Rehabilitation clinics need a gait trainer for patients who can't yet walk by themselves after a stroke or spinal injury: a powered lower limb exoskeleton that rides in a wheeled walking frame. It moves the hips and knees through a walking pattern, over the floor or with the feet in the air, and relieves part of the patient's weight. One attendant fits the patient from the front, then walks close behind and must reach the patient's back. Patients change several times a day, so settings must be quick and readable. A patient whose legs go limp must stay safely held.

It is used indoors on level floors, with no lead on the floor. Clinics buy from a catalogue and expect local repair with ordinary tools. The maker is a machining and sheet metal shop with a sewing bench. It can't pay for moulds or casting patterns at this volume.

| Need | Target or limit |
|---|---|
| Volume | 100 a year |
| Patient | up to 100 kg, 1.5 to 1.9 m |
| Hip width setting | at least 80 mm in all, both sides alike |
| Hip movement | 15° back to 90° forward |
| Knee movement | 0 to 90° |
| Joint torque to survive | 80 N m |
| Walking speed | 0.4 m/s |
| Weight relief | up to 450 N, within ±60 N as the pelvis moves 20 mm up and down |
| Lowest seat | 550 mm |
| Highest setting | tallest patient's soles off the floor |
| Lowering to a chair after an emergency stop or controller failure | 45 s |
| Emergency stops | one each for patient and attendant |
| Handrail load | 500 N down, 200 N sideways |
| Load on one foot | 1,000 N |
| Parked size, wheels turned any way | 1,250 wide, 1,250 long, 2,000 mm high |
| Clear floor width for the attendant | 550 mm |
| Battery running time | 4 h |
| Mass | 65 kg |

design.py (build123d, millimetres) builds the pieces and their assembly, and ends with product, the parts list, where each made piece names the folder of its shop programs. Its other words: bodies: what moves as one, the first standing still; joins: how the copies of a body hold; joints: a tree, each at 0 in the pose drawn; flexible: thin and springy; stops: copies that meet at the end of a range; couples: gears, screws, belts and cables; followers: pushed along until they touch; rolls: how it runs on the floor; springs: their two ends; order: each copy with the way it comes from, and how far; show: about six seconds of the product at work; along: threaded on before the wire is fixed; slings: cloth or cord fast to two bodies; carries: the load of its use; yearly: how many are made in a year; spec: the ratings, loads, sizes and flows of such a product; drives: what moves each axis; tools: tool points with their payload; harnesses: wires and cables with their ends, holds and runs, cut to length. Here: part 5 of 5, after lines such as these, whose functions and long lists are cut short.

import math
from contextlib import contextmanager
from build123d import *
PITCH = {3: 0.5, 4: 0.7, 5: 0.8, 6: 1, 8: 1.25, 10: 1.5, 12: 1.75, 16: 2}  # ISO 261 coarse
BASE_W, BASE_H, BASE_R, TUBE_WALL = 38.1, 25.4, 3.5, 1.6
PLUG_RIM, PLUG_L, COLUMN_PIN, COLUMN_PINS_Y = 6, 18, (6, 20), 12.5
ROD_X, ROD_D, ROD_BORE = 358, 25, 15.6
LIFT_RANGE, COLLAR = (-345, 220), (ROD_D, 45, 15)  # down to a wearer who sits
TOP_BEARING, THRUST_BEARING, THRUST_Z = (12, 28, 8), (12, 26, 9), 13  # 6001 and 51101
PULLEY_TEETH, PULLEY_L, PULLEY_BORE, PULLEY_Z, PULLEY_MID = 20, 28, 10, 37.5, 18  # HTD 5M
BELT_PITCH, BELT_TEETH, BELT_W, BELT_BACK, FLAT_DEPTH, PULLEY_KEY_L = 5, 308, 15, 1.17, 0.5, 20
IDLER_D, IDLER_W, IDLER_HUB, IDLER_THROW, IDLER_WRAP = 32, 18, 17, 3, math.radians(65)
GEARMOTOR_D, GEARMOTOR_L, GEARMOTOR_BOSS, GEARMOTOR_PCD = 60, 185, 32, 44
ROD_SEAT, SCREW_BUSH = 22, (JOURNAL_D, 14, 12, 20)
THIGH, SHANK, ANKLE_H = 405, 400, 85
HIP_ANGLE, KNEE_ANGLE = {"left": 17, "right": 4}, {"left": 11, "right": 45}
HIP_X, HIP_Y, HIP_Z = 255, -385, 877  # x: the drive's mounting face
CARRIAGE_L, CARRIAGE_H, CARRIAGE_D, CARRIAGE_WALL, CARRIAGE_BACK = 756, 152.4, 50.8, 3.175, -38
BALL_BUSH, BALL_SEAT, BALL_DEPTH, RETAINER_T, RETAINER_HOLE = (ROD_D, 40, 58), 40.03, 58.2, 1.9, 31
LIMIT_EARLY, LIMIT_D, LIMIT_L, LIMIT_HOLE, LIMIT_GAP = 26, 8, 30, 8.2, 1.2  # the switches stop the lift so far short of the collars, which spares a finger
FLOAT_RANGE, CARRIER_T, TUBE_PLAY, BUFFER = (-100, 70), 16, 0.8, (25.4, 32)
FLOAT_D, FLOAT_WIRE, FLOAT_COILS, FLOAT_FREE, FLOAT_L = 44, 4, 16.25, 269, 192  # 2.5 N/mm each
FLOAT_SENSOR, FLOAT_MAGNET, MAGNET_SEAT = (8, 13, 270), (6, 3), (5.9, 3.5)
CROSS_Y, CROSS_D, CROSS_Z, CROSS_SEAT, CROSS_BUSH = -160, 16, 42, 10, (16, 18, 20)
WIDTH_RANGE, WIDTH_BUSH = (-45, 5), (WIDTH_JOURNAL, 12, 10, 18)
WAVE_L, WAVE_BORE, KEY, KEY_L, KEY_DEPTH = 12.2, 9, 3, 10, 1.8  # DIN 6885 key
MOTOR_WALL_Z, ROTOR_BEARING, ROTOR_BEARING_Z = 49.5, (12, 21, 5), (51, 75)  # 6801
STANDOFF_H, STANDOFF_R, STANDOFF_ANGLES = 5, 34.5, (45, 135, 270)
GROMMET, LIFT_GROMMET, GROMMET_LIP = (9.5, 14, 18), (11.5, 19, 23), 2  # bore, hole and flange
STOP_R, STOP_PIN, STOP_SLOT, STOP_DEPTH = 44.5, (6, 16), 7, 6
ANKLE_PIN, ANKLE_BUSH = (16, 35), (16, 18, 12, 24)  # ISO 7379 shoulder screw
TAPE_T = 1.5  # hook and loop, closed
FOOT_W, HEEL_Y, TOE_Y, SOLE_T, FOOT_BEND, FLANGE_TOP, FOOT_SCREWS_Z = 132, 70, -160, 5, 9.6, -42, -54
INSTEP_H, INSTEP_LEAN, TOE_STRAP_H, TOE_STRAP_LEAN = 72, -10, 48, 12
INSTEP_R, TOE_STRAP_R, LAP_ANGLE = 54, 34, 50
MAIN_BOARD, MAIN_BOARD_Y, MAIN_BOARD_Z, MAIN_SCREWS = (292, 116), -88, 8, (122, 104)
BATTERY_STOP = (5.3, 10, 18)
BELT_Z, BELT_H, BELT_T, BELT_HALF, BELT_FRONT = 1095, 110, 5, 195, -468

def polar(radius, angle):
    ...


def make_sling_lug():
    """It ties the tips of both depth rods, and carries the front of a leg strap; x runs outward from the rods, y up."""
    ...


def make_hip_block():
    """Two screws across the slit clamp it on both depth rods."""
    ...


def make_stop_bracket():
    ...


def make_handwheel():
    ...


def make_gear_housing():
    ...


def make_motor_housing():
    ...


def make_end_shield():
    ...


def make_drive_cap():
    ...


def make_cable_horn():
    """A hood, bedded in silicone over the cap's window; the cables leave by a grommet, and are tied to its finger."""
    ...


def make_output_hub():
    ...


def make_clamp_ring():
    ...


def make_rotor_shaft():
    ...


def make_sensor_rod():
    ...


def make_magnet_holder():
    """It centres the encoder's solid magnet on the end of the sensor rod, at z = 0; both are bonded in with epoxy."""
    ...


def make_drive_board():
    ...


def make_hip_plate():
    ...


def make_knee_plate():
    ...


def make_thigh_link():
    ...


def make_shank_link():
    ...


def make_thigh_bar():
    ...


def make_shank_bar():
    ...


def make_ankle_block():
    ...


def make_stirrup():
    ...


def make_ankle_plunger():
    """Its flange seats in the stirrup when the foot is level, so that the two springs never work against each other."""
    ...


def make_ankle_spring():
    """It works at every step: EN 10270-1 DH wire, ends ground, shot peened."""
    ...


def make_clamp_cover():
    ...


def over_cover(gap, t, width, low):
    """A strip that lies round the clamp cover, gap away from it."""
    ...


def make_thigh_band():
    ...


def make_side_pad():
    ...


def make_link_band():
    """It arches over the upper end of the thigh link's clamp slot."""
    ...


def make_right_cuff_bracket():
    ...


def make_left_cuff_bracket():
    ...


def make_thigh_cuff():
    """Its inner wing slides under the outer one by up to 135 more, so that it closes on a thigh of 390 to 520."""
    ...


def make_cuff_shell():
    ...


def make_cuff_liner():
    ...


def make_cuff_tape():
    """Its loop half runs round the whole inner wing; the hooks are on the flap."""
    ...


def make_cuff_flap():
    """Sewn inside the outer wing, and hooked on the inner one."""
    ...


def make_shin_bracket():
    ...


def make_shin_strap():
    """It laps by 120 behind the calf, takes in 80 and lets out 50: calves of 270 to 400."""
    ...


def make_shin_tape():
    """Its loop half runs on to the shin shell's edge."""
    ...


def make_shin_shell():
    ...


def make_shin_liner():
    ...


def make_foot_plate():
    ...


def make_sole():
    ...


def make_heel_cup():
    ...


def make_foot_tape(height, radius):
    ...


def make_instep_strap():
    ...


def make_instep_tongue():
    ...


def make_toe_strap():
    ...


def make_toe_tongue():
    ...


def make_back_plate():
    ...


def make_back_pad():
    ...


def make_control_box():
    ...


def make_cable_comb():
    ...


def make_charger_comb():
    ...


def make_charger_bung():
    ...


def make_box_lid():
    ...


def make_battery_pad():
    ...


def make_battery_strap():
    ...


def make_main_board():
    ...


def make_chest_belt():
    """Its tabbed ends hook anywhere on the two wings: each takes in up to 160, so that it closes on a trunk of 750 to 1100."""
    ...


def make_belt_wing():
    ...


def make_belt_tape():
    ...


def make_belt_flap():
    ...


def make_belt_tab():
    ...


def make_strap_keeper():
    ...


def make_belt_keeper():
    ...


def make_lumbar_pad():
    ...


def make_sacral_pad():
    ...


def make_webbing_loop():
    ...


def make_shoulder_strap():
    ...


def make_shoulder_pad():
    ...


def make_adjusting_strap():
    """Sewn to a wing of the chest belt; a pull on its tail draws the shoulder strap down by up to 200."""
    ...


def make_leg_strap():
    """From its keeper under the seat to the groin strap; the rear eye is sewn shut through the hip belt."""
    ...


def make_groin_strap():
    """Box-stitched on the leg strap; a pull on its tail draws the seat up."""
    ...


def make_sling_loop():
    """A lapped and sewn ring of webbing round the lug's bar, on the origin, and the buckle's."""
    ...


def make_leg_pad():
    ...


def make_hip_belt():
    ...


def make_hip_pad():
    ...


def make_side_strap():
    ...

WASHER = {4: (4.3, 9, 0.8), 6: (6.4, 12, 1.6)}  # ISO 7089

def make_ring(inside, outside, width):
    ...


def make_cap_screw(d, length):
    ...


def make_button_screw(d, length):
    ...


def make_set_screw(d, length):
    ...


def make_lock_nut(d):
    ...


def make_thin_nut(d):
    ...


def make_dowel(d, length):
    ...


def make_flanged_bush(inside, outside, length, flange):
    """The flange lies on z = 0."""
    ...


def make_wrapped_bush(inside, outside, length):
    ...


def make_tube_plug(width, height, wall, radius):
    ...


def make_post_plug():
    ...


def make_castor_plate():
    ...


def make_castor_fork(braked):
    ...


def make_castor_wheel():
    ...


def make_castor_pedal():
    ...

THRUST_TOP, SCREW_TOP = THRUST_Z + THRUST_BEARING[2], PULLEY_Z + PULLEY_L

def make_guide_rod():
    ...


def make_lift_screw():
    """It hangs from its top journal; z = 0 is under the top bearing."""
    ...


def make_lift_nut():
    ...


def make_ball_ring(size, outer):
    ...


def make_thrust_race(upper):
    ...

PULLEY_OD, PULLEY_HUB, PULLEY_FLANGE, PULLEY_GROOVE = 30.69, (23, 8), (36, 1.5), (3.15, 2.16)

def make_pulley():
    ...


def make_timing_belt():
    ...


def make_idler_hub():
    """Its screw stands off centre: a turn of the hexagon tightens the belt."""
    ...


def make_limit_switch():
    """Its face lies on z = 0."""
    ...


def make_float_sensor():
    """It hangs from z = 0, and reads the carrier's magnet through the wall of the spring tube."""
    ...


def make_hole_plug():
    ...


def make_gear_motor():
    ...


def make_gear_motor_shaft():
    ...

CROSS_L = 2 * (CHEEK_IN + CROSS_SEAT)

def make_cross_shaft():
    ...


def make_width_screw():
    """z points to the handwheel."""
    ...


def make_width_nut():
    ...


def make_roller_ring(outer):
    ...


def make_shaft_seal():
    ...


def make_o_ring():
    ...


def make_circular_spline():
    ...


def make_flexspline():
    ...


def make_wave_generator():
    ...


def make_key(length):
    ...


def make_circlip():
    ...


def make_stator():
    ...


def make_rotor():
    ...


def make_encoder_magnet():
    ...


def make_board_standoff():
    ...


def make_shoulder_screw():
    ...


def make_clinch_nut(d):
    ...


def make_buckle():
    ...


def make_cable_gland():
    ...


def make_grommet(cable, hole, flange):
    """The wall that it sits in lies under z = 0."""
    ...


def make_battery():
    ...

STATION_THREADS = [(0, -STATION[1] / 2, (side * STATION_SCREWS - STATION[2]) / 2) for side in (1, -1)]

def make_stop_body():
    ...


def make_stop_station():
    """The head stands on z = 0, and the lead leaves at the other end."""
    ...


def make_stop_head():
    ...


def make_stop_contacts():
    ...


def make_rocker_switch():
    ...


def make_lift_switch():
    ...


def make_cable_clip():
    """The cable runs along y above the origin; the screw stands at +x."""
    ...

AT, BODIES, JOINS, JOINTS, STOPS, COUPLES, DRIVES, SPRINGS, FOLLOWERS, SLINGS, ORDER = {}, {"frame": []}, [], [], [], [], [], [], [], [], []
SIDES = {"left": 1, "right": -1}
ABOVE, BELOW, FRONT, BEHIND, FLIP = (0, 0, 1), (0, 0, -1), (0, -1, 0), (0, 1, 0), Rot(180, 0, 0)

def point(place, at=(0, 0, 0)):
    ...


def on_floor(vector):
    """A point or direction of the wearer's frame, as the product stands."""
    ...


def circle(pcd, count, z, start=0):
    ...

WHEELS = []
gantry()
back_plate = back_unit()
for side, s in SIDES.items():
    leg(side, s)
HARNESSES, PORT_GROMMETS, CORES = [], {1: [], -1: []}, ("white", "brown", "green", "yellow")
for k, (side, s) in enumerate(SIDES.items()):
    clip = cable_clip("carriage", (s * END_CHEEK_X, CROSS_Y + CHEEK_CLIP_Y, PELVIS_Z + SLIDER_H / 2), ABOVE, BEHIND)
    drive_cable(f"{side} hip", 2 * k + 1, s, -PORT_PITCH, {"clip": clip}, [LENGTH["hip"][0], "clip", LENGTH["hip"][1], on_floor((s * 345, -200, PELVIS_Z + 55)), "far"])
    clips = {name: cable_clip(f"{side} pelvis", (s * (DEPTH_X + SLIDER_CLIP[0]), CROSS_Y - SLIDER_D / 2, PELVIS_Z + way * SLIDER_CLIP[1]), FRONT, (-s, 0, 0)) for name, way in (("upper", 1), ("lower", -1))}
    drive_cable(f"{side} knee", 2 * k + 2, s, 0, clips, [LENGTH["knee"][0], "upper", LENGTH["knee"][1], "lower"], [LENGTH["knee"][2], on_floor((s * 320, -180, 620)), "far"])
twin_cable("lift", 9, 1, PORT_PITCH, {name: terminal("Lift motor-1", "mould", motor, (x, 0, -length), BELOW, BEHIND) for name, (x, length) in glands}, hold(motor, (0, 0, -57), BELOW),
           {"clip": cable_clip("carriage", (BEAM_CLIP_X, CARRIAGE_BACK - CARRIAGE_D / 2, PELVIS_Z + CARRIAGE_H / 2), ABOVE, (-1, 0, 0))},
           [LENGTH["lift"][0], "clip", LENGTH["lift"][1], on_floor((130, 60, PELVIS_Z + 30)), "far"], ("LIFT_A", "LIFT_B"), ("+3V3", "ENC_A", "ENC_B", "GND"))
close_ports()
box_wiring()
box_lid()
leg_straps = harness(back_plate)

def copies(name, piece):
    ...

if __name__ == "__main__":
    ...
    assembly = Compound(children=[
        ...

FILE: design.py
        *copies("Sling lug", make_sling_lug()),  # Sling lug
        *copies("Hip block", make_hip_block()),  # Hip block
        *copies("Stop bracket", make_stop_bracket()),  # Stop bracket
        *copies("Handwheel", make_handwheel()),  # Handwheel
        *copies("Gear housing", make_gear_housing()),  # Gear housing
        *copies("Motor housing", make_motor_housing()),  # Motor housing
        *copies("End shield", make_end_shield()),  # End shield
        *copies("Drive cap", make_drive_cap()),  # Drive cap
        *copies("Cable horn", make_cable_horn()),  # Cable horn
        *copies("Output hub", make_output_hub()),  # Output hub
        *copies("Clamp ring", make_clamp_ring()),  # Clamp ring
        *copies("Rotor shaft", make_rotor_shaft()),  # Rotor shaft
        *copies("Sensor rod", make_sensor_rod()),  # Sensor rod
        *copies("Magnet holder", make_magnet_holder()),  # Magnet holder
        *copies("Drive board", make_drive_board()),  # Drive board
        *copies("Hip plate", make_hip_plate()),  # Hip plate
        *copies("Knee plate", make_knee_plate()),  # Knee plate
        *copies("Thigh link", make_thigh_link()),  # Thigh link
        *copies("Shank link", make_shank_link()),  # Shank link
        *copies("Thigh bar", make_thigh_bar()),  # Thigh bar
        *copies("Shank bar", make_shank_bar()),  # Shank bar
        *copies("Ankle block", make_ankle_block()),  # Ankle block
        *copies("Stirrup", make_stirrup()),  # Stirrup
        *copies("Ankle spring", make_ankle_spring()),  # Ankle spring
        *copies("Ankle plunger", make_ankle_plunger()),  # Ankle plunger
        *copies("Clamp cover", make_clamp_cover()),  # Clamp cover
        *copies("Thigh band", make_thigh_band()),  # Thigh band
        *copies("Side pad", make_side_pad()),  # Side pad
        *copies("Link band", make_link_band()),  # Link band
        *copies("Left cuff bracket", make_left_cuff_bracket()),  # Left cuff bracket
        *copies("Right cuff bracket", make_right_cuff_bracket()),  # Right cuff bracket
        *copies("Thigh cuff", make_thigh_cuff()),  # Thigh cuff
        *copies("Cuff shell", make_cuff_shell()),  # Cuff shell
        *copies("Cuff liner", make_cuff_liner()),  # Cuff liner
        *copies("Cuff flap", make_cuff_flap()),  # Cuff flap
        *copies("Shin bracket", make_shin_bracket()),  # Shin bracket
        *copies("Shin strap", make_shin_strap()),  # Shin strap
        *copies("Shin shell", make_shin_shell()),  # Shin shell
        *copies("Shin liner", make_shin_liner()),  # Shin liner
        *copies("Foot plate", make_foot_plate()),  # Foot plate
        *copies("Sole", make_sole()),  # Sole
        *copies("Heel cup", make_heel_cup()),  # Heel cup
        *copies("Instep strap", make_instep_strap()),  # Instep strap
        *copies("Instep tongue", make_instep_tongue()),  # Instep tongue
        *copies("Toe strap", make_toe_strap()),  # Toe strap
        *copies("Toe tongue", make_toe_tongue()),  # Toe tongue
        *copies("Back plate", make_back_plate()),  # Back plate
        *copies("Back pad", make_back_pad()),  # Back pad
        *copies("Control box", make_control_box()),  # Control box
        *copies("Cable comb", make_cable_comb()),  # Cable comb
        *copies("Charger comb", make_charger_comb()),  # Charger comb
        *copies("Charger bung", make_charger_bung()),  # Charger bung
        *copies("Box lid", make_box_lid()),  # Box lid
        *copies("Battery pad", make_battery_pad()),  # Battery pad
        *copies("Battery strap", make_battery_strap()),  # Battery strap
        *copies("Main board", make_main_board()),  # Main board
        *copies("Chest belt", make_chest_belt()),  # Chest belt
        *copies("Belt wing", make_belt_wing()),  # Belt wing
        *copies("Belt flap", make_belt_flap()),  # Belt flap
        *copies("Shoulder strap", make_shoulder_strap()),  # Shoulder strap
        *copies("Shoulder pad", make_shoulder_pad()),  # Shoulder pad
        *copies("Side strap", make_side_strap()),  # Side strap
        *copies("Belt tab", make_belt_tab()),  # Belt tab
        *copies("Adjusting strap", make_adjusting_strap()),  # Adjusting strap
        *copies("Webbing loop", make_webbing_loop()),  # Webbing loop
        *copies("Leg strap", make_leg_strap()),  # Leg strap
        *copies("Groin strap", make_groin_strap()),  # Groin strap
        *copies("Sling loop", make_sling_loop()),  # Sling loop
        *copies("Leg pad", make_leg_pad()),  # Leg pad
        *copies("Hip belt", make_hip_belt()),  # Hip belt
        *copies("Hip pad", make_hip_pad()),  # Hip pad
        *copies("Lumbar pad", make_lumbar_pad()),  # Lumbar pad
        *copies("Sacral pad", make_sacral_pad()),  # Sacral pad
        *copies("Strap keeper", make_strap_keeper()),  # Strap keeper
        *copies("Belt keeper", make_belt_keeper()),  # Belt keeper
        *copies("Cap screw M3x16, thread lock", make_cap_screw(3, 16)),  # Cap screw M3x16, thread lock
        *copies("Cap screw M4x16, thread lock", make_cap_screw(4, 16)),  # Cap screw M4x16, thread lock
        *copies("Cap screw M4x45, thread lock", make_cap_screw(4, 45)),  # Cap screw M4x45, thread lock
        *copies("Cap screw M5x10, thread lock", make_cap_screw(5, 10)),  # Cap screw M5x10, thread lock
        *copies("Cap screw M5x16, 12.9, thread lock", make_cap_screw(5, 16)),  # Cap screw M5x16, 12.9, thread lock
        *copies("Cap screw M5x20", make_cap_screw(5, 20)),  # Cap screw M5x20
        *copies("Cap screw M5x20, 12.9, thread lock", make_cap_screw(5, 20)),  # Cap screw M5x20, 12.9, thread lock
        *copies("Cap screw M5x25, thread lock", make_cap_screw(5, 25)),  # Cap screw M5x25, thread lock
        *copies("Cap screw M6x16", make_cap_screw(6, 16)),  # Cap screw M6x16
        *copies("Cap screw M6x20", make_cap_screw(6, 20)),  # Cap screw M6x20
        *copies("Cap screw M6x20, thread lock", make_cap_screw(6, 20)),  # Cap screw M6x20, thread lock
        *copies("Cap screw M6x25, thread lock", make_cap_screw(6, 25)),  # Cap screw M6x25, thread lock
        *copies("Cap screw M6x35", make_cap_screw(6, 35)),  # Cap screw M6x35
        *copies("Cap screw M6x40", make_cap_screw(6, 40)),  # Cap screw M6x40
        *copies("Cap screw M8x16, thread lock", make_cap_screw(8, 16)),  # Cap screw M8x16, thread lock
        *copies("Cap screw M10x25, thread lock", make_cap_screw(10, 25)),  # Cap screw M10x25, thread lock
        *copies("Button screw M3x5", make_button_screw(3, 5)),  # Button screw M3x5
        *copies("Button screw M3x8", make_button_screw(3, 8)),  # Button screw M3x8
        *copies("Button screw M4x6", make_button_screw(4, 6)),  # Button screw M4x6
        *copies("Button screw M4x8", make_button_screw(4, 8)),  # Button screw M4x8
        *copies("Button screw M4x10", make_button_screw(4, 10)),  # Button screw M4x10
        *copies("Button screw M4x12", make_button_screw(4, 12)),  # Button screw M4x12
        *copies("Button screw M5x8", make_button_screw(5, 8)),  # Button screw M5x8
        *copies("Button screw M5x10, thread lock", make_button_screw(5, 10)),  # Button screw M5x10, thread lock
        *copies("Button screw M6x16", make_button_screw(6, 16)),  # Button screw M6x16
        *copies("Button screw M6x16, thread lock", make_button_screw(6, 16)),  # Button screw M6x16, thread lock
        *copies("Button screw M6x20, thread lock", make_button_screw(6, 20)),  # Button screw M6x20, thread lock
        *copies("Button screw M8x20, thread lock", make_button_screw(8, 20)),  # Button screw M8x20, thread lock
        *copies("Set screw M4x6, thread lock", make_set_screw(4, 6)),  # Set screw M4x6, thread lock
        *copies("Set screw M6x6", make_set_screw(6, 6)),  # Set screw M6x6
        *copies("Set screw M6x20", make_set_screw(6, 20)),  # Set screw M6x20
        *copies("Set screw M16x16, thread lock", make_set_screw(16, 16)),  # Set screw M16x16, thread lock
        *copies("Lock nut M6", make_lock_nut(6)),  # Lock nut M6
        *copies("Lock nut M12", make_lock_nut(12)),  # Lock nut M12
        *copies("Thin nut M8x1", make_thin_nut(8)),  # Thin nut M8x1
        *copies("Thin nut M12x1.5", make_thin_nut(12)),  # Thin nut M12x1.5
        *copies("Washer M4", make_ring(*WASHER[4])),  # Washer M4
        *copies("Washer M6", make_ring(*WASHER[6])),  # Washer M6
        *copies("Stop pin", make_dowel(*STOP_PIN)),  # Stop pin
        *copies("Column pin", make_dowel(*COLUMN_PIN)),  # Column pin
        *copies("Clinch nut", make_clinch_nut(4)),  # Clinch nut
        *copies("Clinch nut M6", make_clinch_nut(6)),  # Clinch nut M6
        *copies("Clinch standoff", make_ring(3, 4.2, MAIN_BOARD_Z)),  # Clinch standoff
        *copies("O-ring", make_o_ring()),  # O-ring
        *copies("Rocker switch", make_rocker_switch()),  # Rocker switch
        *copies("Cable gland", make_cable_gland()),  # Cable gland
        *copies("Top bearing outer ring", make_ball_ring(TOP_BEARING, True)),  # Top bearing outer ring
        *copies("Top bearing inner ring", make_ball_ring(TOP_BEARING, False)),  # Top bearing inner ring
        *copies("Rotor bearing outer ring", make_ball_ring(ROTOR_BEARING, True)),  # Rotor bearing outer ring
        *copies("Rotor bearing inner ring", make_ball_ring(ROTOR_BEARING, False)),  # Rotor bearing inner ring
        *copies("Thrust bearing seat", make_thrust_race(False)),  # Thrust bearing seat
        *copies("Thrust bearing washer", make_thrust_race(True)),  # Thrust bearing washer
        *copies("Output bearing outer ring", make_roller_ring(True)),  # Output bearing outer ring
        *copies("Output bearing inner ring", make_roller_ring(False)),  # Output bearing inner ring
        *copies("Flanged bush 10", make_flanged_bush(*WIDTH_BUSH)),  # Flanged bush 10
        *copies("Flanged bush 16", make_flanged_bush(*ANKLE_BUSH)),  # Flanged bush 16
        *copies("Flanged bush 12", make_flanged_bush(*SCREW_BUSH)),  # Flanged bush 12
        *copies("Wrapped bush 16", make_wrapped_bush(*CROSS_BUSH)),  # Wrapped bush 16
        *copies("Ball bush", make_ring(ROD_D + 0.02, *BALL_BUSH[1:])),  # Ball bush
        *copies("Rail plug", make_tube_plug(BASE_W, BASE_H, TUBE_WALL, BASE_R)),  # Rail plug
        *copies("Post plug", make_post_plug()),  # Post plug
        *copies("Beam plug", make_tube_plug(CARRIAGE_D, CARRIAGE_H, CARRIAGE_WALL, CARRIAGE_WALL + 1)),  # Beam plug
        *copies("Front castor plate", make_castor_plate()),  # Front castor plate
        *copies("Front castor fork", make_castor_fork(False)),  # Front castor fork
        *copies("Front castor wheel", make_castor_wheel()),  # Front castor wheel
        *copies("Rear castor plate", make_castor_plate()),  # Rear castor plate
        *copies("Rear castor fork", make_castor_fork(True)),  # Rear castor fork
        *copies("Rear castor wheel", make_castor_wheel()),  # Rear castor wheel
        *copies("Rear castor pedal", make_castor_pedal()),  # Rear castor pedal
        *copies("Guide rod", make_guide_rod()),  # Guide rod
        *copies("Cross shaft", make_cross_shaft()),  # Cross shaft
        *copies("Lift screw", make_lift_screw()),  # Lift screw
        *copies("Lift nut", make_lift_nut()),  # Lift nut
        *copies("Stop collar", make_ring(*COLLAR)),  # Stop collar
        *copies("Width screw", make_width_screw()),  # Width screw
        *copies("Width nut", make_width_nut()),  # Width nut
        *copies("Pulley", make_pulley()),  # Pulley
        *copies("Timing belt", make_timing_belt()),  # Timing belt
        *copies("Idler hub", make_idler_hub()),  # Idler hub
        *copies("Idler roller", make_ring(IDLER_HUB + 0.05, IDLER_D, IDLER_W)),  # Idler roller
        *copies("Pulley key", make_key(PULLEY_KEY_L)),  # Pulley key
        *copies("Hole plug", make_hole_plug()),  # Hole plug
        *copies("Limit switch", make_limit_switch()),  # Limit switch
        *copies("Float sensor", make_float_sensor()),  # Float sensor
        *copies("Float magnet", make_dowel(*FLOAT_MAGNET)),  # Float magnet
        *copies("Float buffer", make_ring(*BUFFER, FLOAT_L + FLOAT_RANGE[0])),  # Float buffer
        *copies("Lift motor", make_gear_motor()),  # Lift motor
        *copies("Lift motor shaft", make_gear_motor_shaft()),  # Lift motor shaft
        *copies("Circular spline", make_circular_spline()),  # Circular spline
        *copies("Flexspline", make_flexspline()),  # Flexspline
        *copies("Wave generator", make_wave_generator()),  # Wave generator
        *copies("Stator", make_stator()),  # Stator
        *copies("Rotor", make_rotor()),  # Rotor
        *copies("Shaft seal", make_shaft_seal()),  # Shaft seal
        *copies("Key", make_key(KEY_L)),  # Key
        *copies("Circlip", make_circlip()),  # Circlip
        *copies("Encoder magnet", make_encoder_magnet()),  # Encoder magnet
        *copies("Board standoff", make_board_standoff()),  # Board standoff
        *copies("Ankle pin, thread lock", make_shoulder_screw()),  # Ankle pin, thread lock
        *copies("Battery stop", make_ring(*BATTERY_STOP)),  # Battery stop
        *copies("Battery", make_battery()),  # Battery
        *copies("Stop button body", make_stop_body()),  # Stop button body
        *copies("Stop button head", make_stop_head()),  # Stop button head
        *copies("Stop button nut", make_ring(22, 29, 6)),  # Stop button nut
        *copies("Stop button contacts", make_stop_contacts()),  # Stop button contacts
        *copies("Stop station", make_stop_station()),  # Stop station
        *copies("Stop station head", make_stop_head()),  # Stop station head
        *copies("Lift switch", make_lift_switch()),  # Lift switch
        *copies("Lift switch nut", make_ring(12, 16, 3)),  # Lift switch nut
        *copies("Cable clip", make_cable_clip()),  # Cable clip
        *copies("Grommet", make_grommet(*GROMMET)),  # Grommet
        *copies("Lift grommet", make_grommet(*LIFT_GROMMET)),  # Lift grommet
        *copies("Buckle", make_buckle()),  # Buckle
        *copies("Belt tape", make_belt_tape()),  # Belt tape
        *copies("Cuff tape", make_cuff_tape()),  # Cuff tape
        *copies("Band tape", over_cover(0, TAPE_T, 50, 5)),  # Band tape
        *copies("Shin tape", make_shin_tape()),  # Shin tape
        *copies("Instep tape", make_foot_tape(INSTEP_H, INSTEP_R)),  # Instep tape
        *copies("Toe tape", make_foot_tape(TOE_STRAP_H, TOE_STRAP_R)),  # Toe tape
    ])


# ---- The product

STEEL, STAINLESS, ALLOY, HARD_ALLOY, SOFT_ALLOY = "structural steel S355", "stainless steel 303", "aluminium 6061-T6", "aluminium 7075-T6", "aluminium 5052-H32"
BENDING_STEEL, ACETAL = "mild steel S235", "acetal (POM)"
WHITE, PINK, ROSE, BLACK = "#e9edf1 paint", "#dcaad2 paint", "#de9cb8 anodised aluminium", "#1d1d22 anodised aluminium"
SILVER, BARE, BRIGHT, ZINC, GREY_CLOTH = "anodised aluminium", "aluminium", "stainless steel", "zinc steel", "#d5d9e2 fabric"
CASTOR = "swivel castor 100 x 32 PU, 142 high, plate 95 x 75, 150 kg"
BRAKED_CASTOR = "swivel castor with brake, 100 x 32 PU, 142 high, plate 95 x 75, 150 kg"
THRUST, CROSSED_ROLLER = "axial ball bearing 12 x 26 x 9 (51101), greased", "crossed roller bearing RB5013, 50 x 80 x 13"
LIFT_SET = "trapezoidal lead screw Tr16 x 2 with machined ends and a flanged nut"
WIDTH_SET = "trapezoidal lead screw Tr14 x 3, left and right hand, with machined ends and two round nuts"
GEAR_MOTOR = "planetary gear motor 24 V 150 W, 300 rpm, 4 N m, with encoder"
REDUCER = "strain wave reducer, cup component set size 20, 100 to 1, 40 N m"
MOTOR = "frameless torque motor 60 x 10, bore 33, 24 V, 0.5 N m, winding for 2700 rpm, Hall sensors"
STOP_BUTTON = "mushroom emergency stop switch for a 22 mm hole, twist release, 2 NC contacts 6 A"
STOP_STATION = "emergency stop station 40 x 40, mushroom head, twist release, 2 NC contacts 3 A, with lead"
TOGGLE = "toggle switch M12, (on)-off-(on), DPDT, 10 A 28 V DC, sealed lever, with knurled nut"
IDLER = "eccentric belt tensioner roller 32 x 18, sealed ball bearings, throw 3"
TAPE = "hook and loop tape {} mm, pair, cut for the {}"


def made(folder, material, finish):
    return {"folder": folder, "material": material, "finish": finish}


def thread(male, d, start, end, pitch=None):
    return {"male": male, "d": d, "pitch": pitch or PITCH[d], "from": list(start), "to": list(end)}


def bought(name, material, finish, grams, *threads):
    return {"bought": name, "material": material, "finish": finish, "grams": grams, **({"threads": list(threads)} if threads else {})}

GAIT = [(20, 9, 3), (16, 7, -9), (12, 8, -4), (7, 8, 1), (5, 13, 8), (3, 18, 15), (2, 25, 18), (4, 36, 16),  # hip, knee and ankle, from heel strike to toe off
        (9, 58, 0), (21, 60, 0), (28, 45, 0), (26, 22, 0)]  # and in the swing
STRIDE, WALKING_LIFT = 780, 50  # so high, the float relieves the wearer of 240 N, give or take 44 in each step
SITTING, SOLE_GAP, HOISTED = 78, 3, 25  # the hips' and knees' angle on a chair


def sole_depth(hip, knee, ankle):
    """How far the heel or the toe reaches under the hip."""
    down, tilt = polar(1, hip - knee + ankle)
    return polar(THIGH, hip)[0] + polar(SHANK, hip - knee)[0] + ANKLE_H * down + max(HEEL_Y * tilt, TOE_Y * tilt)


def gait_move(phase):
    """The wearer's weight keeps the standing sole on the floor, and that leg pushes the frame along."""
    legs = {"left": GAIT[phase % len(GAIT)], "right": GAIT[(phase + len(GAIT) // 2) % len(GAIT)]}
    height = max(sole_depth(*angles) for angles in legs.values()) + 1
    move = {"lift": WALKING_LIFT, "float": round(height - HIP_Z - WALKING_LIFT, 1), "roll": STRIDE * phase / len(GAIT)}
    for side, (hip, knee, ankle) in legs.items():
        move.update({f"{side} hip": hip - HIP_ANGLE[side], f"{side} knee": knee - KNEE_ANGLE[side], f"{side} ankle": ankle})
    return move


def sitting_move(angle, start):
    """The shanks stay upright on planted soles, while the frame rolls back and the sling lets the wearer down."""
    move = {"lift": round(sole_depth(angle, angle, 0) + SOLE_GAP - HIP_Z - FLOAT_RANGE[0], 1), "float": FLOAT_RANGE[0], "roll": round(start - polar(THIGH, angle)[1], 1)}
    for side in SIDES:
        move.update({f"{side} hip": angle - HIP_ANGLE[side], f"{side} knee": angle - KNEE_ANGLE[side], f"{side} ankle": 0})
    return move


product = {
    "name": "Lower limb rehabilitation exoskeleton",
    "yearly": 100,
    "pieces": {
        "Base rail": made("base_rail", STEEL, WHITE),
        "Front pad": made("front_pad", STEEL, WHITE),
        "Rear pad": made("rear_pad", STEEL, WHITE),
        "Side tube": made("side_tube", BENDING_STEEL, WHITE),
        "Handrail": made("handrail", BENDING_STEEL, WHITE),
        "Tee sleeve": made("tee_sleeve", STEEL, WHITE),
        "Rear post": made("rear_post", STEEL, WHITE),
        "Post sleeve": made("post_sleeve", STEEL, WHITE),
        "Post collar": made("post_collar", STEEL, WHITE),
        "Column": made("column", STEEL, WHITE),
        "Column plug": made("column_plug", STEEL, WHITE),
        "Tie plate": made("tie_plate", STEEL, WHITE),
        "Left rod bracket": made("left_rod_bracket", ALLOY, ROSE),
        "Right rod bracket": made("right_rod_bracket", ALLOY, ROSE),
        "Bracket cap": made("bracket_cap", ALLOY, ROSE),
        "Top channel": made("top_channel", ALLOY, BARE),
        "Left head block": made("left_head_block", ALLOY, SILVER),
        "Right head block": made("right_head_block", ALLOY, SILVER),
        "Motor bracket": made("motor_bracket", STEEL, ZINC),
        "Top cover": made("top_cover", SOFT_ALLOY, PINK),
        "Left screw guard": made("left_screw_guard", SOFT_ALLOY, WHITE),
        "Right screw guard": made("right_screw_guard", SOFT_ALLOY, WHITE),
        "Carriage beam": made("carriage_beam", ALLOY, WHITE),
        "Slide block": made("slide_block", ALLOY, SILVER),
        "Left spring seat": made("left_spring_seat", ALLOY, BLACK),
        "Right spring seat": made("right_spring_seat", ALLOY, BLACK),
        "Bush retainer": made("bush_retainer", SOFT_ALLOY, SILVER),
        "Spring tube": made("spring_tube", ALLOY, SILVER),
        "Switch bracket": made("switch_bracket", SOFT_ALLOY, SILVER),
        "Nut carrier": made("nut_carrier", ACETAL, "black plastic"),
        "Float spring": made("float_spring", "spring steel", "steel"),
        "Inner cheek": made("inner_cheek", ALLOY, BLACK),
        "Width rule": made("width_rule", SOFT_ALLOY, SILVER),
        "End cheek": made("end_cheek", ALLOY, BLACK),
        "Hip slider": made("hip_slider", ALLOY, BLACK),
        "Depth rod": made("depth_rod", HARD_ALLOY, BARE),
        "Sling lug": made("sling_lug", ALLOY, BLACK),
        "Hip block": made("hip_block", ALLOY, SILVER),
        "Stop bracket": made("stop_bracket", ALLOY, SILVER),
        "Handwheel": made("handwheel", ALLOY, ROSE),
        "Gear housing": made("gear_housing", ALLOY, ROSE),
        "Motor housing": made("motor_housing", ALLOY, ROSE),
        "End shield": made("end_shield", ALLOY, BARE),
        "Drive cap": made("drive_cap", ALLOY, SILVER),
        "Cable horn": made("cable_horn", "PA12", "black plastic"),
        "Output hub": made("output_hub", HARD_ALLOY, BARE),
        "Clamp ring": made("clamp_ring", STEEL, ZINC),
        "Rotor shaft": made("rotor_shaft", STAINLESS, BRIGHT),
        "Sensor rod": made("sensor_rod", STAINLESS, BRIGHT),
        "Magnet holder": made("magnet_holder", ALLOY, BARE),
        "Drive board": made("drive_board", "FR4", "green"),
        "Hip plate": made("hip_plate", HARD_ALLOY, ROSE),
        "Knee plate": made("knee_plate", HARD_ALLOY, ROSE),
        "Thigh link": made("thigh_link", ALLOY, ROSE),
        "Shank link": made("shank_link", ALLOY, ROSE),
        "Thigh bar": made("thigh_bar", HARD_ALLOY, SILVER),
        "Shank bar": made("shank_bar", HARD_ALLOY, SILVER),
        "Ankle block": made("ankle_block", HARD_ALLOY, SILVER),
        "Stirrup": made("stirrup", HARD_ALLOY, ROSE),
        "Ankle spring": made("ankle_spring", "spring steel", "steel"),
        "Ankle plunger": made("ankle_plunger", "tool steel O1", "blackened steel"),
        "Clamp cover": made("clamp_cover", "PA12", "black plastic"),
        "Thigh band": made("thigh_band", "fabric", GREY_CLOTH),
        "Side pad": made("side_pad", "foam", "#c9ccd4 foam"),
        "Link band": made("link_band", "fabric", "black fabric"),
        "Left cuff bracket": made("left_cuff_bracket", ALLOY, ROSE),
        "Right cuff bracket": made("right_cuff_bracket", ALLOY, ROSE),
        "Thigh cuff": made("thigh_cuff", "fabric", GREY_CLOTH),
        "Cuff shell": made("cuff_shell", "ABS", "white plastic"),
        "Cuff liner": made("cuff_liner", "foam", "black foam"),
        "Cuff flap": made("cuff_flap", "fabric", GREY_CLOTH),
        "Shin bracket": made("shin_bracket", ALLOY, ROSE),
        "Shin strap": made("shin_strap", "fabric", GREY_CLOTH),
        "Shin shell": made("shin_shell", "ABS", "white plastic"),
        "Shin liner": made("shin_liner", "foam", "black foam"),
        "Foot plate": made("foot_plate", SOFT_ALLOY, BLACK),
        "Sole": made("sole", "rubber", "black rubber"),
        "Heel cup": made("heel_cup", "ABS", "black plastic"),
        "Instep strap": made("instep_strap", "fabric", GREY_CLOTH),
        "Instep tongue": made("instep_tongue", "fabric", GREY_CLOTH),
        "Toe strap": made("toe_strap", "fabric", GREY_CLOTH),
        "Toe tongue": made("toe_tongue", "fabric", GREY_CLOTH),
        "Back plate": made("back_plate", ALLOY, BLACK),
        "Back pad": made("back_pad", "foam", "black foam"),
        "Control box": made("control_box", SOFT_ALLOY, BLACK),
        "Cable comb": made("cable_comb", "PA12", "black plastic"),
        "Charger comb": made("charger_comb", "PA12", "black plastic"),
        "Charger bung": made("charger_bung", "rubber", "black rubber"),
        "Box lid": made("box_lid", "ABS V0", "black plastic"),
        "Battery pad": made("battery_pad", "foam", "black foam"),
        "Battery strap": made("battery_strap", SOFT_ALLOY, BARE),
        "Main board": made("main_board", "FR4", "green"),
        "Chest belt": made("chest_belt", "fabric", GREY_CLOTH),
        "Belt wing": made("belt_wing", "fabric", GREY_CLOTH),
        "Belt flap": made("belt_flap", "fabric", GREY_CLOTH),
        "Shoulder strap": made("shoulder_strap", "fabric", "black fabric"),
        "Shoulder pad": made("shoulder_pad", "fabric", GREY_CLOTH),
        "Side strap": made("side_strap", "fabric", "black fabric"),
        "Belt tab": made("belt_tab", "fabric", GREY_CLOTH),
        "Adjusting strap": made("adjusting_strap", "fabric", "black fabric"),
        "Webbing loop": made("webbing_loop", "fabric", "black fabric"),
        "Leg strap": made("leg_strap", "fabric", "black fabric"),
        "Groin strap": made("groin_strap", "fabric", "black fabric"),
        "Sling loop": made("sling_loop", "fabric", "black fabric"),
        "Leg pad": made("leg_pad", "fabric", "black fabric"),
        "Hip belt": made("hip_belt", "fabric", "black fabric"),
        "Hip pad": made("hip_pad", "fabric", "black fabric"),
        "Lumbar pad": made("lumbar_pad", "foam", "black foam"),
        "Sacral pad": made("sacral_pad", "foam", "black foam"),
        "Strap keeper": made("strap_keeper", HARD_ALLOY, BLACK),
        "Belt keeper": made("belt_keeper", HARD_ALLOY, BLACK),
        "Cap screw M3x16, thread lock": {"bought": "ISO4762 M3x16", "finish": ZINC},
        "Cap screw M4x16, thread lock": {"bought": "ISO4762 M4x16", "finish": ZINC},
        "Cap screw M4x45, thread lock": {"bought": "ISO4762 M4x45", "finish": ZINC},
        "Cap screw M5x10, thread lock": {"bought": "ISO4762 M5x10", "finish": ZINC},
        "Cap screw M5x16, 12.9, thread lock": {"bought": "ISO4762 M5x16", "finish": "blackened steel"},
        "Cap screw M5x20": {"bought": "ISO4762 M5x20", "finish": ZINC},
        "Cap screw M5x20, 12.9, thread lock": {"bought": "ISO4762 M5x20", "finish": "blackened steel"},
        "Cap screw M5x25, thread lock": {"bought": "ISO4762 M5x25", "finish": ZINC},
        "Cap screw M6x16": {"bought": "ISO4762 M6x16", "finish": ZINC},
        "Cap screw M6x20": {"bought": "ISO4762 M6x20", "finish": ZINC},
        "Cap screw M6x20, thread lock": {"bought": "ISO4762 M6x20", "finish": ZINC},
        "Cap screw M6x25, thread lock": {"bought": "ISO4762 M6x25", "finish": ZINC},
        "Cap screw M6x35": {"bought": "ISO4762 M6x35", "finish": ZINC},
        "Cap screw M6x40": {"bought": "ISO4762 M6x40", "finish": ZINC},
        "Cap screw M8x16, thread lock": {"bought": "ISO4762 M8x16", "finish": ZINC},
        "Cap screw M10x25, thread lock": {"bought": "ISO4762 M10x25", "finish": ZINC},
        "Button screw M3x5": {"bought": "ISO7380 M3x5", "finish": ZINC},
        "Button screw M3x8": {"bought": "ISO7380 M3x8", "finish": ZINC},
        "Button screw M4x6": {"bought": "ISO7380 M4x6", "finish": ZINC},
        "Button screw M4x8": {"bought": "ISO7380 M4x8", "finish": ZINC},
        "Button screw M4x10": {"bought": "ISO7380 M4x10", "finish": ZINC},
        "Button screw M4x12": {"bought": "ISO7380 M4x12", "finish": ZINC},
        "Button screw M5x8": {"bought": "ISO7380 M5x8", "finish": ZINC},
        "Button screw M5x10, thread lock": {"bought": "ISO7380 M5x10", "finish": ZINC},
        "Button screw M6x16": {"bought": "ISO7380 M6x16", "finish": ZINC},
        "Button screw M6x16, thread lock": {"bought": "ISO7380 M6x16", "finish": ZINC},
        "Button screw M6x20, thread lock": {"bought": "ISO7380 M6x20", "finish": ZINC},
        "Button screw M8x20, thread lock": {"bought": "ISO7380 M8x20", "finish": ZINC},
        "Set screw M4x6, thread lock": {"bought": "ISO4026 M4x6", "finish": ZINC},
        "Set screw M6x6": {"bought": "ISO4026 M6x6", "finish": ZINC},
        "Set screw M6x20": {"bought": "ISO4026 M6x20", "finish": ZINC},
        "Set screw M16x16, thread lock": {"bought": "ISO4026 M16x16", "finish": ZINC},
        "Lock nut M6": {"bought": "ISO7040 M6"},
        "Lock nut M12": {"bought": "ISO7040 M12"},
        "Thin nut M8x1": {"bought": "ISO4035 M8x1"},
        "Thin nut M12x1.5": {"bought": "ISO4035 M12x1.5"},
        "Washer M4": {"bought": "ISO7089 M4"},
        "Washer M6": {"bought": "ISO7089 M6"},
        "Stop pin": bought("hardened dowel pin 6 m6 x 16, ISO 8734", "bearing steel 100Cr6", "ground steel", 3.5),
        "Column pin": bought("hardened dowel pin 6 m6 x 20, ISO 8734", "bearing steel 100Cr6", "ground steel", 4.4),
        "Clinch nut": {"bought": "CLINCH M4"},
        "Clinch nut M6": {"bought": "CLINCH M6"},
        "Clinch standoff": {"bought": "STANDOFF M3x8"},
        "O-ring": {"bought": "ORING 70x1.5"},
        "Rocker switch": {"bought": "SWITCH rocker"},
        "Cable gland": {"bought": "GLAND M12"},
        "Top bearing outer ring": {"bought": "BEARING 6001"},
        "Top bearing inner ring": {"bought": "BEARING 6001"},
        "Rotor bearing outer ring": {"bought": "BEARING 6801"},
        "Rotor bearing inner ring": {"bought": "BEARING 6801"},
        "Thrust bearing seat": bought(THRUST, "bearing steel 100Cr6", "ground steel", 13.6),
        "Thrust bearing washer": bought(THRUST, "bearing steel 100Cr6", "ground steel", 8.4),
        "Output bearing outer ring": bought(CROSSED_ROLLER, "bearing steel 100Cr6", "ground steel", 157),
        "Output bearing inner ring": bought(CROSSED_ROLLER, "bearing steel 100Cr6", "ground steel", 113),
        "Flanged bush 10": bought("flanged plain bush 10 x 12 x 10, flange 18, plastic", "acetal (POM)", "grey plastic", 0.7),
        "Flanged bush 16": bought("flanged composite bush 16 x 18 x 12, flange 24", "steel with bronze and PTFE lining", "tin-plated steel", 6.4),
        "Flanged bush 12": bought("flanged plain bush 12 x 14 x 12, flange 20, plastic", "acetal (POM)", "grey plastic", 0.9),
        "Wrapped bush 16": bought("wrapped composite bush 16 x 18 x 20", "steel with bronze and PTFE lining", "tin-plated steel", 8),
        "Ball bush": bought("self-aligning linear ball bush 25 x 40 x 58, sealed, 3950 N, 2750 N static", "bearing steel in a polymer cage", "black plastic", 100),
        "Rail plug": bought("ribbed tube plug 1 1/2 x 1 in", "LDPE", "white plastic", 4),
        "Post plug": bought("ribbed tube plug, round, 1 1/4 in", "LDPE", "white plastic", 4),
        "Beam plug": bought("ribbed tube plug 6 x 2 in", "LDPE", "white plastic", 28),
        "Front castor plate": bought(CASTOR, "zinc steel", ZINC, 250),
        "Front castor fork": bought(CASTOR, "zinc steel", ZINC, 360),
        "Front castor wheel": bought(CASTOR, "rubber", "#5c2a44 rubber", 198),
        "Rear castor plate": bought(BRAKED_CASTOR, "zinc steel", ZINC, 250),
        "Rear castor fork": bought(BRAKED_CASTOR, "zinc steel", ZINC, 390),
        "Rear castor wheel": bought(BRAKED_CASTOR, "rubber", "#5c2a44 rubber", 198),
        "Rear castor pedal": bought(BRAKED_CASTOR, "zinc steel", ZINC, 55),
        "Guide rod": bought("hollow linear shaft 25 h6 x 15.6, hardened and hard chromed, 1040 long", "hardened shaft steel", "chrome", 2465),
        "Cross shaft": bought("precision shaft 16 h8 x 580, hard anodised aluminium, both ends tapped M6", ALLOY, SILVER, 312, *[thread(False, 6, (0, 0, s * CROSS_L / 2), (0, 0, s * (CROSS_L / 2 - 15))) for s in (1, -1)]),
        "Lift screw": bought(LIFT_SET, "steel C45", "bright steel", 1450, thread(True, 12, (0, 0, THRUST_TOP - 2), (0, 0, PULLEY_Z))),
        "Lift nut": bought(LIFT_SET, "phosphor bronze", "bronze", 170),
        "Stop collar": bought("clamp collar 25 x 45 x 15", "steel", "bright steel", 120),
        "Width screw": bought(WIDTH_SET, "steel C45", "bright steel", 620),
        "Width nut": bought(WIDTH_SET, "phosphor bronze", "bronze", 70),
        "Pulley": bought("timing pulley HTD 5M, 20 teeth, for a 15 mm belt, bore 10 with keyway", "aluminium 6061", BARE, 41, thread(False, 4, (PULLEY_BORE / 2, 0, PULLEY_HUB[1] / 2), (PULLEY_HUB[0] / 2, 0, PULLEY_HUB[1] / 2))),
        "Timing belt": {**bought("timing belt HTD 5M, 15 wide, endless, 1540 long, 308 teeth", "rubber", "black rubber", 79), "flexible": True},
        "Idler hub": bought(IDLER, "steel", ZINC, 45),
        "Idler roller": bought(IDLER, "aluminium 6061", BARE, 32),
        "Pulley key": bought("parallel key DIN6885 A 3 x 3 x 20, steel C45", "steel C45", "bright steel", 1.4),
        "Hole plug": {**bought("snap-in hole plug 16 mm, nylon", "PA6", "white plastic", 0.8), "flexible": True},
        "Limit switch": bought("inductive proximity switch M8 x 30, 2 mm, NPN NC, 10 to 30 V, with lead", "stainless steel", BRIGHT, 9, thread(True, LIMIT_D, (0, 0, 0), (0, 0, LIMIT_L), 1)),
        "Float sensor": bought("magnetic position sensor for cylinders, 256 mm, 0 to 10 V, 15 to 30 V, with lead", "PA6", "black plastic", 45),
        "Float magnet": {"bought": "MAGNET 6x3"},
        "Float buffer": bought("polyurethane buffer tube 32 x 25.4 x 92, 90 Shore A", "rubber", "black rubber", 32),
        "Lift motor": bought(GEAR_MOTOR, "steel", "black paint", 2100, *[thread(False, 5, point(at), point(at, (0, 0, -10))) for at in circle(GEARMOTOR_PCD, 4, 0, 45)]),
        "Lift motor shaft": bought(GEAR_MOTOR, "steel", "bright steel", 50),
        "Circular spline": bought(REDUCER, "cast iron", "grey steel", 130),
        "Flexspline": bought(REDUCER, "alloy steel", "bright steel", 56),
        "Wave generator": bought(REDUCER, "bearing steel", "bright steel", 84),
        "Stator": bought(MOTOR, "laminated steel and copper", "copper", 140),
        "Rotor": bought(MOTOR, "steel ring with neodymium magnets", "nickel", 54),
        "Shaft seal": bought("shaft seal 60 x 68 x 4, NBR", "rubber NBR", "black rubber", 4),
        "Key": bought("parallel key DIN6885 A 3 x 3 x 10, steel C45", "steel C45", "bright steel", 0.7),
        "Circlip": {**bought("shaft circlip DIN 471 9 x 1, groove 8.6 x 1.1", "spring steel", "blackened steel", 0.4), "flexible": True},
        "Encoder magnet": bought("disc magnet 6 x 2.5, NdFeB N35H, magnetised across its diameter", "neodymium", "nickel", 0.53),
        "Board standoff": bought("male-female hexagon standoff M3 x 5 + 8, brass", "brass", "brass", 1.3, thread(True, 3, (0, 0, 0), (0, 0, -8)), thread(False, 3, (0, 0, STANDOFF_H), (0, 0, 0.8))),
        "Ankle pin, thread lock": bought("shoulder screw 16 x 35, M12, ISO 7379, 12.9", "alloy steel 12.9", "blackened steel", 104, thread(True, 12, (0, 0, -3), (0, 0, -18))),
        "Battery stop": bought("round aluminium spacer 5.3 x 10 x 18", ALLOY, BARE, 2.7),
        "Battery": bought("lithium-ion battery pack 24 V 32 Ah with protection board and thermistor, 30 A", "lithium-ion cells in a case", "blue plastic", 4800),
        "Stop button body": bought(STOP_BUTTON, "PA6", "yellow plastic", 14, thread(True, 22, (0, 0, -13), (0, 0, -0.5), 1.5)),
        "Stop button head": bought(STOP_BUTTON, "PA6", "red plastic", 14),
        "Stop button nut": bought(STOP_BUTTON, "PA6", "grey plastic", 4, thread(False, 22, (0, 0, 0), (0, 0, 6), 1.5)),
        "Stop button contacts": bought(STOP_BUTTON, "PA6", "grey plastic", 28),
        "Stop station": bought(STOP_STATION, "PA6", "yellow plastic", 75, *[thread(False, 4, (x, y, z), (x, y + 8, z)) for x, y, z in STATION_THREADS]),
        "Stop station head": bought(STOP_STATION, "PA6", "red plastic", 14),
        "Lift switch": bought(TOGGLE, "PA6", "black plastic", 28, thread(True, 12, (0, 0, 0), (0, 0, 12), 0.75)),
        "Lift switch nut": bought(TOGGLE, "brass", "nickel", 2, thread(False, 12, (0, 0, 0), (0, 0, 3), 0.75)),
        "Cable clip": {**bought("nylon P-clip 11 mm, 10 wide, M4, black", "PA6", "black plastic", 0.85), "flexible": True},
        "Grommet": bought("rubber grommet, bore 9.5, for a 14 mm hole in a 2 mm wall", "rubber", "black rubber", 1),
        "Lift grommet": bought("rubber grommet, bore 11.5, for a 19 mm hole in a 2 mm wall", "rubber", "black rubber", 1.8),
        "Buckle": bought("quick-release harness buckle for 38 mm webbing, adjustable at both ends, 9 kN", HARD_ALLOY, SILVER, 52),
        "Belt tape": bought(TAPE.format(100, "belt"), "fabric", GREY_CLOTH, 14),
        "Cuff tape": bought(TAPE.format(50, "cuff"), "fabric", GREY_CLOTH, 6),
        "Band tape": bought(TAPE.format(50, "band"), "fabric", "black fabric", 4),
        "Shin tape": bought(TAPE.format(100, "shin"), "fabric", GREY_CLOTH, 6),
        "Instep tape": bought(TAPE.format(38, "instep"), "fabric", "black fabric", 1.9),
        "Toe tape": bought(TAPE.format(38, "toe"), "fabric", "black fabric", 2.4),
    },
    "bodies": BODIES,
    "joins": JOINS,
    "joints": JOINTS,
    "stops": STOPS,
    "couples": COUPLES,
    "drives": DRIVES,
    "springs": SPRINGS,
    "followers": FOLLOWERS,
    "slings": SLINGS,
    "rolls": {"along": on_floor(FRONT), "wheels": WHEELS},  # no wheel is driven: the steps or the attendant push it
    "tools": [{"on": back_plate, "at": on_floor((0, HIP_Y + 20, BELT_Z)), "payload_kg": 100}],  # the wearer, in the harness
    "carries": [{"on": leg_straps, "newtons": 1000}],  # the wearer sits in them with limp legs
    # BATT  24 V 32 Ah pack, 20 A fuse; charged at the box's upper right window through a 5 A fuse and a diode.
    # VSW   24 V, own 1 A fuse at the pack, main switch: the 3.3 V 0.6 A converter (controller, radio to the therapist's tablet, CAN, lift encoder),
    #       the limit switches, the float sensor, and the coils of K1 and of K2 and K3, each through one NC contact of both stop buttons ("attendant's stop", "wearer's stop").
    # VMOT  24 V 20 A, through K1 and K2 in series, so that either stop button cuts every motor. K1 closes first and charges the rail
    #       through K3 and 22 ohms; K3 opens again once K2 has closed, and drops out with it, so that nothing bridges an open K2.
    #       The controller reads the volts behind each relay, and won't start on a welded contact.
    #       A live charger in its socket holds K1 open, so that the robot can't walk off on the lead.
    #       Each hip and knee drive: 10 A fuse, "<joint> cable" (power, CAN); its board makes 12 V and 3.3 V, carries the joint
    #       encoder, feeds the motor by "<joint> phases" and reads its Hall sensors and thermistor by "<joint> sensors";
    #       lift motor: 10 A fuse, bridge on the main board, "lift cable" (power, encoder, limit switches, float sensor). The float sensor gives
    #       the controller the weight relief, and a comparator cuts all lowering once the springs go slack. No motor has a brake or fan:
    #       without power the lift stays where it is, and the wearer sits in the leg straps.
    # RESCUE  24 V, own 7.5 A fuse ahead of K1: the lever on the lid ("lift lever"), held down, changes the lift motor over to it by K4 and lets the wearer
    #       down to a seat in half a minute, with no radio or controller and with a stop button pressed. Held up, it asks the controller to lift.
    #       K4's driver is enabled from VSW, like the bottom switch and the comparator that stop it: with the main switch off, nothing moves.
    #       A session ends at a fifth of the charge; one lowering takes 0.03 Ah, and the charger feeds this rail too.
    "harnesses": HARNESSES,
    "order": ORDER,
    "show": [{"move": {"lift": WALKING_LIFT}, "seconds": 0.5}, {"move": gait_move(0), "seconds": 0.8}]
            + [{"move": gait_move(phase), "seconds": 0.25, "steady": True} for phase in range(1, len(GAIT) + 1)]
            + [{"move": {"lift": HOISTED - FLOAT_RANGE[0], "float": FLOAT_RANGE[0]}, "seconds": 0.6}]  # the sling takes the wearer's weight
            + [{"move": sitting_move(angle, STRIDE + 250), "seconds": 0.35 if angle else 0.6, "steady": True} for angle in range(0, SITTING + 1, 13)],
    "spec": {"grams": 65000, "volts": 24, "watts": 120, "run_hours": 4,
             "loads": [{"on": "Foot plate-1", "newtons": 1000, "way": list(BELOW)}, {"on": "Handrail-1", "newtons": 500, "way": list(BELOW)},
                       {"on": "Handrail-1", "newtons": 200, "way": on_floor((1, 0, 0))}, *[{"joint": f"left {name}", "newton_metres": 80} for name in ("hip", "knee")]]},
}
